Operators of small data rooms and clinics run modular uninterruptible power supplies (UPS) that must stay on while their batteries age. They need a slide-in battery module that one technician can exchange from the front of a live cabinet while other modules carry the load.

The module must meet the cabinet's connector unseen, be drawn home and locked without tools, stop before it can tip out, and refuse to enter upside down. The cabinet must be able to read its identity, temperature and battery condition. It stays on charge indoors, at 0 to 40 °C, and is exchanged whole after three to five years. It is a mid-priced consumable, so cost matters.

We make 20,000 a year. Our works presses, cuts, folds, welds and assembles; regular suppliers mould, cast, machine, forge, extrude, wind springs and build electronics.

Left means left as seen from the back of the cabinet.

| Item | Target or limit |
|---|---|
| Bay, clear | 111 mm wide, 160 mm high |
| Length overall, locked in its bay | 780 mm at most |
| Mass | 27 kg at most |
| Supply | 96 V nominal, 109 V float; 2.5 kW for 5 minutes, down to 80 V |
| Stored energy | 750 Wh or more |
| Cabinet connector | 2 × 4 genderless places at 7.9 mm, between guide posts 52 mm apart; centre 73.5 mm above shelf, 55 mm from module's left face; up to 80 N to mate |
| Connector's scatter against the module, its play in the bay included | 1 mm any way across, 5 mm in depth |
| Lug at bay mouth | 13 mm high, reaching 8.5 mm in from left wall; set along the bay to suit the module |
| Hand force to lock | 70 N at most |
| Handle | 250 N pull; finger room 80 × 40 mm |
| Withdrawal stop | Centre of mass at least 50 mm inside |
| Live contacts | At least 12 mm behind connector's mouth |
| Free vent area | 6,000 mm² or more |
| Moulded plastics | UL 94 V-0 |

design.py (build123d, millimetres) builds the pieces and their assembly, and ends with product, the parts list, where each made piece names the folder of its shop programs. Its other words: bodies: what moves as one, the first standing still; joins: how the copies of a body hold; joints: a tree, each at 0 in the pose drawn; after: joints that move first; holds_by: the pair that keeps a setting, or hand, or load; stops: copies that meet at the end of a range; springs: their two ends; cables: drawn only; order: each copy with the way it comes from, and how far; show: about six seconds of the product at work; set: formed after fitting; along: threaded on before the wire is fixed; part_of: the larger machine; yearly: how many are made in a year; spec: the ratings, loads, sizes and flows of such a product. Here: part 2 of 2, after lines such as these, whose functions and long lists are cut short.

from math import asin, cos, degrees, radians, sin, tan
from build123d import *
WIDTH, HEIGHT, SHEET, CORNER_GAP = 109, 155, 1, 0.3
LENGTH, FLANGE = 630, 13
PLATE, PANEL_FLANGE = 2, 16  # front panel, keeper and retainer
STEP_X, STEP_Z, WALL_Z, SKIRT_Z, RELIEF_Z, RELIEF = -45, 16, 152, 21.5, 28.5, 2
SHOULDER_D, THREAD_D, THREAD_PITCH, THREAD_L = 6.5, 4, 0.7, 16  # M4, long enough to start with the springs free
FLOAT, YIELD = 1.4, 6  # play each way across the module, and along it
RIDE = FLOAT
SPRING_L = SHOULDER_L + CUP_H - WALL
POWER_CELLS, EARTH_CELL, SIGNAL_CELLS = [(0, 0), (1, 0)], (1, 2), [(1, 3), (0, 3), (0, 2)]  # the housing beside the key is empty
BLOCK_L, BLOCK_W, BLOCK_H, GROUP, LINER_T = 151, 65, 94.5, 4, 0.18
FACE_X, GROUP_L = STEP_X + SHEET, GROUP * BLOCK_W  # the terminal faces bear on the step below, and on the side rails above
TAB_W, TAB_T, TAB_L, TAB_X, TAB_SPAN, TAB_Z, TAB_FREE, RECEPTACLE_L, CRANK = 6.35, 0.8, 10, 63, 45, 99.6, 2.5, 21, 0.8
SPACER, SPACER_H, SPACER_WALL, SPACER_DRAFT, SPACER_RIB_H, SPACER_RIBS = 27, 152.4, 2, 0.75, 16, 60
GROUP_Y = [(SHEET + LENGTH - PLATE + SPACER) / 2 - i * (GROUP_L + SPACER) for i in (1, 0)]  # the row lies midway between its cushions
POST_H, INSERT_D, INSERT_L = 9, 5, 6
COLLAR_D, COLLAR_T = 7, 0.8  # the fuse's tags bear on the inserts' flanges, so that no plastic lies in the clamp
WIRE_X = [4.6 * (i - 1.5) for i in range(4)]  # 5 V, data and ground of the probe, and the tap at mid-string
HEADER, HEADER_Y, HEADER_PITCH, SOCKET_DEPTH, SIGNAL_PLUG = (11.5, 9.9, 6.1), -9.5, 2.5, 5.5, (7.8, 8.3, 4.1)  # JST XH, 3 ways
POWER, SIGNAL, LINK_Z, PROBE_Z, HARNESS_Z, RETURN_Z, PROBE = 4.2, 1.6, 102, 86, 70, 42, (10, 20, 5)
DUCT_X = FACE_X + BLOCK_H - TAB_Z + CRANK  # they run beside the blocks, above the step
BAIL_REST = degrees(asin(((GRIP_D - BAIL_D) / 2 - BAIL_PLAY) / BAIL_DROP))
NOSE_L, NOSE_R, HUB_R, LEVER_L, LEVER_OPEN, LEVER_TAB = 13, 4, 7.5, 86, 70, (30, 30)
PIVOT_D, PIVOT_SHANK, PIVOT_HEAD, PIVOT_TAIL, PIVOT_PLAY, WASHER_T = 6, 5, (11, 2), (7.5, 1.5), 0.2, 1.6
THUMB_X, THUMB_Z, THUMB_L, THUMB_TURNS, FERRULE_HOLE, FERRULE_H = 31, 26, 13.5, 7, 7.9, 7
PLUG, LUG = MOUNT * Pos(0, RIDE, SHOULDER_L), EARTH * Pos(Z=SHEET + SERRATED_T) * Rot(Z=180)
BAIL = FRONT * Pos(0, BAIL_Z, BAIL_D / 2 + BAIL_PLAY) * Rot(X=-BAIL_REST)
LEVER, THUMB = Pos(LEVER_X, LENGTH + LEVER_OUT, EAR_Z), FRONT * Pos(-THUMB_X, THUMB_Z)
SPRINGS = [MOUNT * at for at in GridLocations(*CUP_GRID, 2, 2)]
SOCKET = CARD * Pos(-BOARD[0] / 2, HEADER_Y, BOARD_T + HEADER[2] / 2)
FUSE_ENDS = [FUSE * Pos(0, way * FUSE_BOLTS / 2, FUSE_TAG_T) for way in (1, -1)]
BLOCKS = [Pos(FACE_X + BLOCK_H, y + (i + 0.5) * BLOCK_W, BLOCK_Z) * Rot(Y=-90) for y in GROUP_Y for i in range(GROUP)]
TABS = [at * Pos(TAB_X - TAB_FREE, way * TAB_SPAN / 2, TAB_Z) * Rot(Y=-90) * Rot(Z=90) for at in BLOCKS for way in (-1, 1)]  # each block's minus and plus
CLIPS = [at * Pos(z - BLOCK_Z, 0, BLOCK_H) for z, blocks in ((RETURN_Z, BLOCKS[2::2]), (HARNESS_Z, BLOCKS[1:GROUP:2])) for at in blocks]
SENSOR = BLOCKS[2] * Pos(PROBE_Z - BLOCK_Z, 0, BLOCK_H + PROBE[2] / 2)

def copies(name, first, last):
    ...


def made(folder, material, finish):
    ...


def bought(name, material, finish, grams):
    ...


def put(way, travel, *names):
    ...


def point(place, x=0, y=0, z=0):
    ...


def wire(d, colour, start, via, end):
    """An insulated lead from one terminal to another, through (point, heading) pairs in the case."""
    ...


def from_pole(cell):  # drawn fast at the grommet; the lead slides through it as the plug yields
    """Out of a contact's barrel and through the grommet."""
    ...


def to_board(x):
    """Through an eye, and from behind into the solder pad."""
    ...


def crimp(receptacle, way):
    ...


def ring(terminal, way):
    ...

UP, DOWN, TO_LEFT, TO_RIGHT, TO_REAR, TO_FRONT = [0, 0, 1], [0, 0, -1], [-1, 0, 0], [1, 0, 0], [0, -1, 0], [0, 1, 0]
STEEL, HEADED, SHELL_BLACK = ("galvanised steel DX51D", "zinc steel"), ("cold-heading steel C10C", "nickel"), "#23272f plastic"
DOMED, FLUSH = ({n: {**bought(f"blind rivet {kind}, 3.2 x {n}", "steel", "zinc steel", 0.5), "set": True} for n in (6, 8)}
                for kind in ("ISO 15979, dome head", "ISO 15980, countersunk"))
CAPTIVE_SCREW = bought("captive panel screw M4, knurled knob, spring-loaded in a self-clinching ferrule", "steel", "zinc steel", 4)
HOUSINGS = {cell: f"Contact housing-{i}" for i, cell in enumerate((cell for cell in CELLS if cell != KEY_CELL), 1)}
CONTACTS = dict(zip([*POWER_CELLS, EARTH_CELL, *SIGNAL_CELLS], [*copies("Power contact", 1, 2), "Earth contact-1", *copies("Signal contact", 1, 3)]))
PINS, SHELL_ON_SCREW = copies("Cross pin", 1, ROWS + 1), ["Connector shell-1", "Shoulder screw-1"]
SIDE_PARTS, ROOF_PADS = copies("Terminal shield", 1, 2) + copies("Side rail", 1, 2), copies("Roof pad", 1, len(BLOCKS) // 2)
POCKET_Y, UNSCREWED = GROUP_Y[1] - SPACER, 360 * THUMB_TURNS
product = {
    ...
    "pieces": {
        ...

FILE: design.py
        "Roof pad": made("roof_pad", "foam", "black foam"),
        "Cushion": made("cushion", "foam", "black foam"),
        "Battery": bought("sealed lead-acid battery 12 V 9 Ah, F2 tabs, case of flame-retardant ABS, UL 94 V-0", "ABS", "black plastic", 2500),
        "Fuse": bought("fuse BS 88-2 size A1, offset bolted tags, 32 A gG 250 V DC", "ceramic", "white plastic", 16),

        "Receptacle": bought("insulated push-on crimp terminal for 6.3 mm tabs, high-conductivity copper alloy, 10 AWG, rated 32 A", "copper", "yellow plastic", 1.5),
        "Contact housing": bought("genderless power connector housing 45 A 600 V, with leaf spring", "PC", SHELL_BLACK, 1.3),
        "Power contact": bought("low-force crimp contact 45 A, 10 AWG, for genderless power connector", "copper", "silver", 0.8),
        "Earth contact": bought("low-force pre-mate earth contact 45 A, 10 AWG, for genderless power connector", "copper", "silver", 0.8),
        "Signal contact": bought("low-force crimp contact, 22 AWG, for genderless power connector", "copper", "silver", 0.8),
        "Board header": bought("connector header JST S3B-XH-A, 3 ways, side entry", "PA6", "white plastic", 0.5),
        "Signal plug": bought("connector plug JST XHP-3, with crimp contacts", "PA6", "white plastic", 0.3),
        "Temperature probe": bought("self-adhesive surface temperature sensor DS18B20, 5 V, with leads", "PA6", "black plastic", 2),
        "Key block": bought("short keying spacer for genderless housings", "PC", "#a03c3c plastic", 1),
        "Ring terminal": bought("crimp ring terminal for M4 stud, 10 AWG", "copper", "tin", 1.5),
        "Serrated washer": bought("serrated lock washer DIN 6798 A 4.3", "steel", "zinc steel", 0.1),
        "Cable clip": bought("self-adhesive cable clip for a 4 mm lead", "PA6", "white plastic", 0.5),
        "Grommet": bought("oblong grommet for 1 mm sheet", "rubber", "black rubber", 1),
        "Rivet": DOMED[6],
        "Handle rivet": DOMED[8],
        "Flush rivet": FLUSH[6],
        "Panel rivet": FLUSH[8],
        "Gusset rivet": FLUSH[6],
        "Clinch nut": {"bought": "CLINCH M4"},
        "Spring pilot": {"bought": "STANDOFF M3x4"},
        "Earth stud": {"bought": "STUD M4x10"},
        "Washer": {"bought": "ISO7089 M6"},
        "Lock nut": {"bought": "ISO10511 M4"},
        "Board screw": {"bought": "TAPPING 2.9x9.5"},
        "Insert": {**bought("flanged heat-set insert M4, knurled body 5 x 6, flange 7 x 0.8", "brass", "brass", 0.5),
                   "threads": [{"male": False, "d": THREAD_D, "pitch": THREAD_PITCH, "from": [0, 0, 0], "to": [0, 0, -COLLAR_T - INSERT_L]}]},
        "Fuse screw": {"bought": "ISO7045 M4x8"},
        "Screw ferrule": CAPTIVE_SCREW,
        "Thumb screw": {**CAPTIVE_SCREW, "threads": [{"male": True, "d": THREAD_D, "pitch": THREAD_PITCH, "from": [0, 0, -FERRULE_H - 1], "to": [0, 0, -THUMB_L]}]},
    },
    "bodies": {"case": ["Tray-1"], "rise": copies("Spring", 1, 2), "drift": copies("Spring", 3, 4),
               "plug": ["Connector shell-1", "Mouth cap-1", "Key block-1", *HOUSINGS.values(), *CONTACTS.values(), *PINS],
               "handle": ["Handle-1", "Grip-1"], "retainer": ["Retainer-1", "Screw ferrule-1"], "thumb screw": ["Thumb screw-1"]},
    "joins": [
        # Stud, nuts, pilots and ferrule are self-clinching: the sheet flows into a groove under their heads, with no interference
        *[[name, "Tray-1", "press"] for name in ("Earth stud-1", *copies("Clinch nut", 1, 4), *copies("Spring pilot", 1, 4))],
        ["Clinch nut-5", "Front panel-1", "press"],
        ["Screw ferrule-1", "Retainer-1", "press"],
        ["Pivot rivet-1", "Front panel-1", "stake"],
        ["Grip-1", "Handle-1", "press"],
        *[[name, "Connector shell-1", "press"] for name in PINS],
        ["Mouth cap-1", "Connector shell-1", "press"],  # pulls off again by hand
        *[[name, HOUSINGS[cell], "snap"] for cell, name in CONTACTS.items()],
        *[[name, "Spacer-2", "press"] for name in copies("Insert", 1, 2)],
        ["Board header-1", "Monitor board-1", "solder"],
        # Receptacles and the signal plug grip by spring force, and pull off again
        *[[f"Receptacle-{i + 1}", f"Battery-{i // 2 + 1}", "press"] for i in range(len(TABS))],
        ["Signal plug-1", "Board header-1", "press"],
        # Film, foam, rails, clips and probe stick by their own adhesive backing
        *[[name, "Cover-1", "glue"] for name in ["Top pad-1", *SIDE_PARTS, *ROOF_PADS]],
        *[[name, "Tray-1", "glue"] for name in ("Liner-1", "Foam strip-1")],
        *[[f"Cushion-{i}", f"Spacer-{2 * i - 1}", "glue"] for i in (1, 2)],
        *[[f"Cable clip-{i}", f"Battery-{n}", "glue"] for i, n in enumerate((3, 5, 7, 2, 4), 1)],
        ["Temperature probe-1", "Battery-3", "glue"],
    ],
    "joints": [
        {"name": "float up", "type": "slide", "on": "case", "moves": "rise", "at": point(PLUG), "axis": UP,
         "range": [-FLOAT - RIDE, FLOAT - RIDE], "holds_by": SHELL_ON_SCREW},
        {"name": "float across", "type": "slide", "on": "rise", "moves": "drift", "at": point(PLUG), "axis": TO_RIGHT,
         "range": [-FLOAT, FLOAT], "after": {"float up": -RIDE}, "holds_by": SHELL_ON_SCREW},
        # The shoulders are stops, not guides: the plug may also tip in its wide holes until its mate squares it
        {"name": "yield", "type": "slide", "on": "drift", "moves": "plug", "at": point(PLUG), "axis": TO_FRONT, "range": [0, YIELD]},
        {"name": "handle", "type": "hinge", "on": "case", "moves": "handle", "at": point(BAIL), "axis": TO_RIGHT,
         "range": [0, 180 - BAIL_REST], "holds_by": "hand"},
        {"name": "lock", "type": "hinge", "on": "case", "moves": "retainer", "at": point(LEVER, z=WASHER_T), "axis": UP,
         "range": [0, LEVER_OPEN], "after": {"clamp": UNSCREWED}, "holds_by": ["Thumb screw-1", "Clinch nut-5"]},
        {"name": "clamp", "type": "screw", "on": "retainer", "moves": "thumb screw", "at": point(THUMB), "axis": TO_FRONT,
         "pitch": THREAD_PITCH, "range": [0, UNSCREWED]},
    ],
    "stops": [
        *[{"joint": "float up", "at": way * FLOAT - RIDE, "between": SHELL_ON_SCREW} for way in (-1, 1)],
        *[{"joint": "float across", "at": way * FLOAT, "between": SHELL_ON_SCREW} for way in (-1, 1)],
        {"joint": "yield", "at": 0, "between": SHELL_ON_SCREW},
        {"joint": "yield", "at": YIELD, "between": ["Connector shell-1", "Tray-1"]},
        {"joint": "handle", "at": 0, "between": ["Grip-1", "Front panel-1"]},
        {"joint": "handle", "at": 180 - BAIL_REST, "between": ["Handle-1", "Front panel-1"]},
        *[{"joint": "lock", "at": angle, "between": ["Retainer-1", "Front panel-1"]} for angle in (0, LEVER_OPEN)],
    ],
    "springs": [{"copy": f"Spring-{i + 1}", "from": ["case", point(at, 0, RIDE)], "to": ["plug", point(at, 0, RIDE, SPRING_L)]} for i, at in enumerate(SPRINGS)],

    "cables": [
        # minus lead, links from block to block, both links of the fuse at mid-string, the long plus lead, and the earth lead
        wire(POWER, "black", from_pole(POWER_CELLS[0]), [((-18, 18, 76), (-1, 0, 1)), ((-36, 18, 92), (-2, 0, 1)), ((DUCT_X, 30, 98), (0, 3, 1))], crimp(TABS[0], UP)),
        *[wire(POWER, "yellow", crimp(TABS[2 * i + 1], DOWN), [((DUCT_X, at.position.Y + BLOCK_W / 2, LINK_Z), TO_FRONT)], crimp(TABS[2 * i + 2], UP))
          for i, at in enumerate(BLOCKS) if (i + 1) % GROUP],
        wire(POWER, "yellow", crimp(TABS[2 * GROUP - 1], DOWN), [((DUCT_X, POCKET_Y + 3, 100), TO_FRONT)], ring(FUSE_ENDS[0], TO_RIGHT)),
        wire(POWER, "yellow", ring(FUSE_ENDS[1], TO_LEFT), [((DUCT_X, GROUP_Y[1] - 5, 78), (0, 1, 3))], crimp(TABS[2 * GROUP], UP)),
        wire(POWER, "red", from_pole(POWER_CELLS[1]), [((-10, 18, 57), TO_LEFT), ((-36, 18, 57), TO_LEFT), ((DUCT_X, 30, 54), (0, 3, -1)),
                                                       *[((DUCT_X, y, RETURN_Z), TO_FRONT) for y in (90, LENGTH - 100)]], crimp(TABS[-1], UP)),
        wire(POWER, "green", from_pole(EARTH_CELL), [((18, 10, 70), (1, 0, -1)), ((28, 6, 44), DOWN)], ring(LUG, TO_LEFT)),
        # ground, data and 12 V from the cabinet run along the blocks to the signal plug
        *[wire(SIGNAL, colour, from_pole(cell), [((-30, 9 + 2 * i, HARNESS_Z + 2 * i), TO_LEFT),
                                                 *[((DUCT_X + 1 - 1.5 * abs(i), y, HARNESS_Z + i), TO_FRONT) for y in (30, POCKET_Y - 2)],
                                                 *[((-36 - 2 * i, POCKET_Y + 8 - i, z), UP) for z in (82, 107)]],
               [["case", point(SOCKET, SOCKET_DEPTH - SIGNAL_PLUG[0], i * HEADER_PITCH), TO_RIGHT]])
          for i, cell, colour in zip((1, 0, -1), SIGNAL_CELLS, ("brown", "dark blue", "black"))],
        # the probe's leads, and the tap, which is crimped in with the fuse's lower link: the fuse lies between it and the board's ground
        *[wire(SIGNAL, colour, [["case", point(SENSOR, 2 * i, PROBE[1] / 2), TO_FRONT]],
               [((FACE_X - 2.5, POCKET_Y - 4, PROBE_Z + 2 * i), TO_FRONT), ((-39, POCKET_Y + 4, PROBE_Z + 2 * i), TO_RIGHT), ((x, POCKET_Y + 5, 105), UP)], to_board(x))
          for i, x, colour in zip((1, 0, -1), WIRE_X, ("red", "dark blue", "black"))],
        wire(SIGNAL, "yellow", ring(FUSE_ENDS[1], TO_LEFT), [((-3, POCKET_Y + 7, 66), UP), ((WIRE_X[3], POCKET_Y + 5, 105), UP)], to_board(WIRE_X[3])),
    ],
    "order": [
        {"put": ["Tray-1"]},
        put(TO_FRONT, 20, *copies("Clinch nut", 1, 4), *copies("Spring pilot", 1, 4)),
        put(TO_REAR, 20, "Earth stud-1", "Grommet-1", *copies("Rivet", 1, 3)),
        put(TO_LEFT, 20, "Gusset rivet-1"),
        put(UP, HEIGHT, "Liner-1", "Foam strip-1"),
        {"group": "stack", "steps": [{"put": ["Key block-1"]}, *[put(TO_REAR, 30, name) for name in HOUSINGS.values()], put(TO_FRONT, 30, *CONTACTS.values())]},
        {"group": "plug", "steps": [{"put": ["Connector shell-1"]}, put(TO_REAR, 50, "@stack"), put(TO_RIGHT, 40, *PINS),
                                    put(TO_FRONT, 30, *copies("Spring", 1, 4))]},
        put(TO_REAR, 30, "@plug"),  # its six crimped leads go ahead of it through the grommet
        put(TO_REAR, 80, *copies("Shoulder screw", 1, 4)),
        *[put(TO_FRONT, 20, name) for name in ("Serrated washer-1", "Ring terminal-1", "Lock nut-1")],
        {"group": "lever", "steps": [{"put": ["Retainer-1"]}, put(TO_FRONT, 30, "Screw ferrule-1", "Thumb screw-1")]},
        {"group": "front", "steps": [{"put": ["Front panel-1"]}, put(TO_REAR, 20, "Clinch nut-5"), put(UP, 20, "Washer-1"),
                                     put(TO_FRONT, 40, "@lever"), put(UP, 20, "Pivot rivet-1"),
                                     {"group": "bail", "steps": [{"put": ["Handle-1"]}, {"put": ["Grip-1"], "along": "Handle-1"}]},
                                     put(TO_FRONT, 30, "@bail"), put(TO_FRONT, 30, "Handle keeper-1"), put(TO_FRONT, 30, *copies("Handle rivet", 1, 4))]},
        # The panel is riveted to both walls of the empty tray, which then bears the cushions without its cover
        put(TO_FRONT, 20, "@front"),
        put(TO_RIGHT, 20, *copies("Panel rivet", 3, 4)),
        put(TO_LEFT, 20, "Panel rivet-7"),
        {"group": "rear buffer", "steps": [{"put": ["Spacer-1"]}, put(TO_FRONT, 20, "Cushion-1")]},
        {"group": "front buffer", "steps": [{"put": ["Spacer-3"]}, put(TO_REAR, 20, "Cushion-2")]},
        {"put": ["@rear buffer"], "path": [[0, 20, 0], [0, 0, HEIGHT]]},
        {"put": ["@front buffer"], "path": [[0, -20, 0], [0, 0, HEIGHT]]},
        # Each block comes down clear of the foam strip, is pressed into it, and slides down behind the step
        *[{"put": [name], "path": [[0, 0, STEP_Z], [-4, 0, 0], [0, 0, HEIGHT]]} for name in copies("Battery", 1, len(BLOCKS))],
        # Probe and tap are soldered to the loose board; the signal leads reach the spacer as it lies on top of the blocks
        {"group": "board", "steps": [{"put": ["Monitor board-1"]}, put(TO_REAR, 20, "Board header-1")]},
        {"group": "middle", "steps": [{"put": ["Spacer-2"]}, put(TO_REAR, SPACER, *copies("Insert", 1, 2)), put(TO_REAR, SPACER, "@board"),
                                      put(TO_REAR, SPACER, "Fuse-1", *copies("Board screw", 1, 2)), put(TO_REAR, SPACER, *copies("Ring terminal", 2, 3)),
                                      put(TO_REAR, SPACER, *copies("Serrated washer", 2, 3)), put(TO_REAR, SPACER, *copies("Fuse screw", 1, 2)),
                                      {"put": ["Signal plug-1"], "path": [[-SIGNAL_PLUG[0], 0, 0], [0, -SPACER, 0]]}]},
        put(UP, HEIGHT, "@middle"),  # a spreader presses both groups into their cushions until it has entered
        put(TO_LEFT, 20, "Temperature probe-1", *copies("Cable clip", 1, len(CLIPS))),
        {"put": copies("Receptacle", 1, len(TABS)), "path": [[0, 0, -TAB_L], [-20, 0, 0]]},
        {"group": "cover", "steps": [{"put": ["Cover-1"]}, *[{"put": [name], "path": [[20, 0, 0], [0, 0, -HEIGHT]]} for name in SIDE_PARTS],
                                     put(DOWN, HEIGHT, *ROOF_PADS)]},
        {"put": ["@cover"], "path": [[0, 0, FLANGE], [-20, 0, 0], [0, 0, HEIGHT]]},  # its bare edge passes well clear of the live tabs
        put(UP, 20, "Top pad-1", *copies("Flush rivet", 1, 2), *copies("Panel rivet", 1, 2)),
        put(TO_RIGHT, 20, *copies("Flush rivet", 3, 5)),
        put(TO_LEFT, 20, *copies("Flush rivet", 6, 10), *copies("Panel rivet", 5, 6)),
        put(TO_REAR, 30, "Mouth cap-1"),
    ],
    "show": [
        {"move": {"clamp": UNSCREWED}, "seconds": 0.9},
        {"move": {"lock": LEVER_OPEN, "handle": 85}, "seconds": 0.9},
        {"move": {"float up": -RIDE}, "seconds": 0.3},
        {"move": {"float across": FLOAT}, "seconds": 0.4},
        {"move": {"float across": -FLOAT}, "seconds": 0.4},
        {"move": {"float across": 0, "handle": 0}, "seconds": 0.7},
        {"move": {"lock": 30}, "seconds": 0.5},
        {"move": {"lock": 0, "yield": YIELD}, "seconds": 1},
        {"move": {"clamp": 0}, "seconds": 0.9},
    ],
    "spec": {"volts": 96, "watts": 2500, "size": [None, WIDTH, HEIGHT], "grams": 24000,
             "work": [{"drive": "yield", "by": "arm", "out": "yield", "travel": YIELD},
                      {"drive": "lock", "by": "hand", "out": "lock", "travel": LEVER_OPEN, "newtons": 300 * NOSE_L}],
             "loads": [{"on": "Handle-1", "newtons": 250, "way": TO_FRONT}, {"on": "Connector shell-1", "newtons": 150, "way": TO_FRONT},
                       {"on": "Retainer-1", "newtons": 300, "way": TO_REAR, "at": point(LEVER, -NOSE_L, NOSE_R, WASHER_T + PLATE / 2)}]},
}
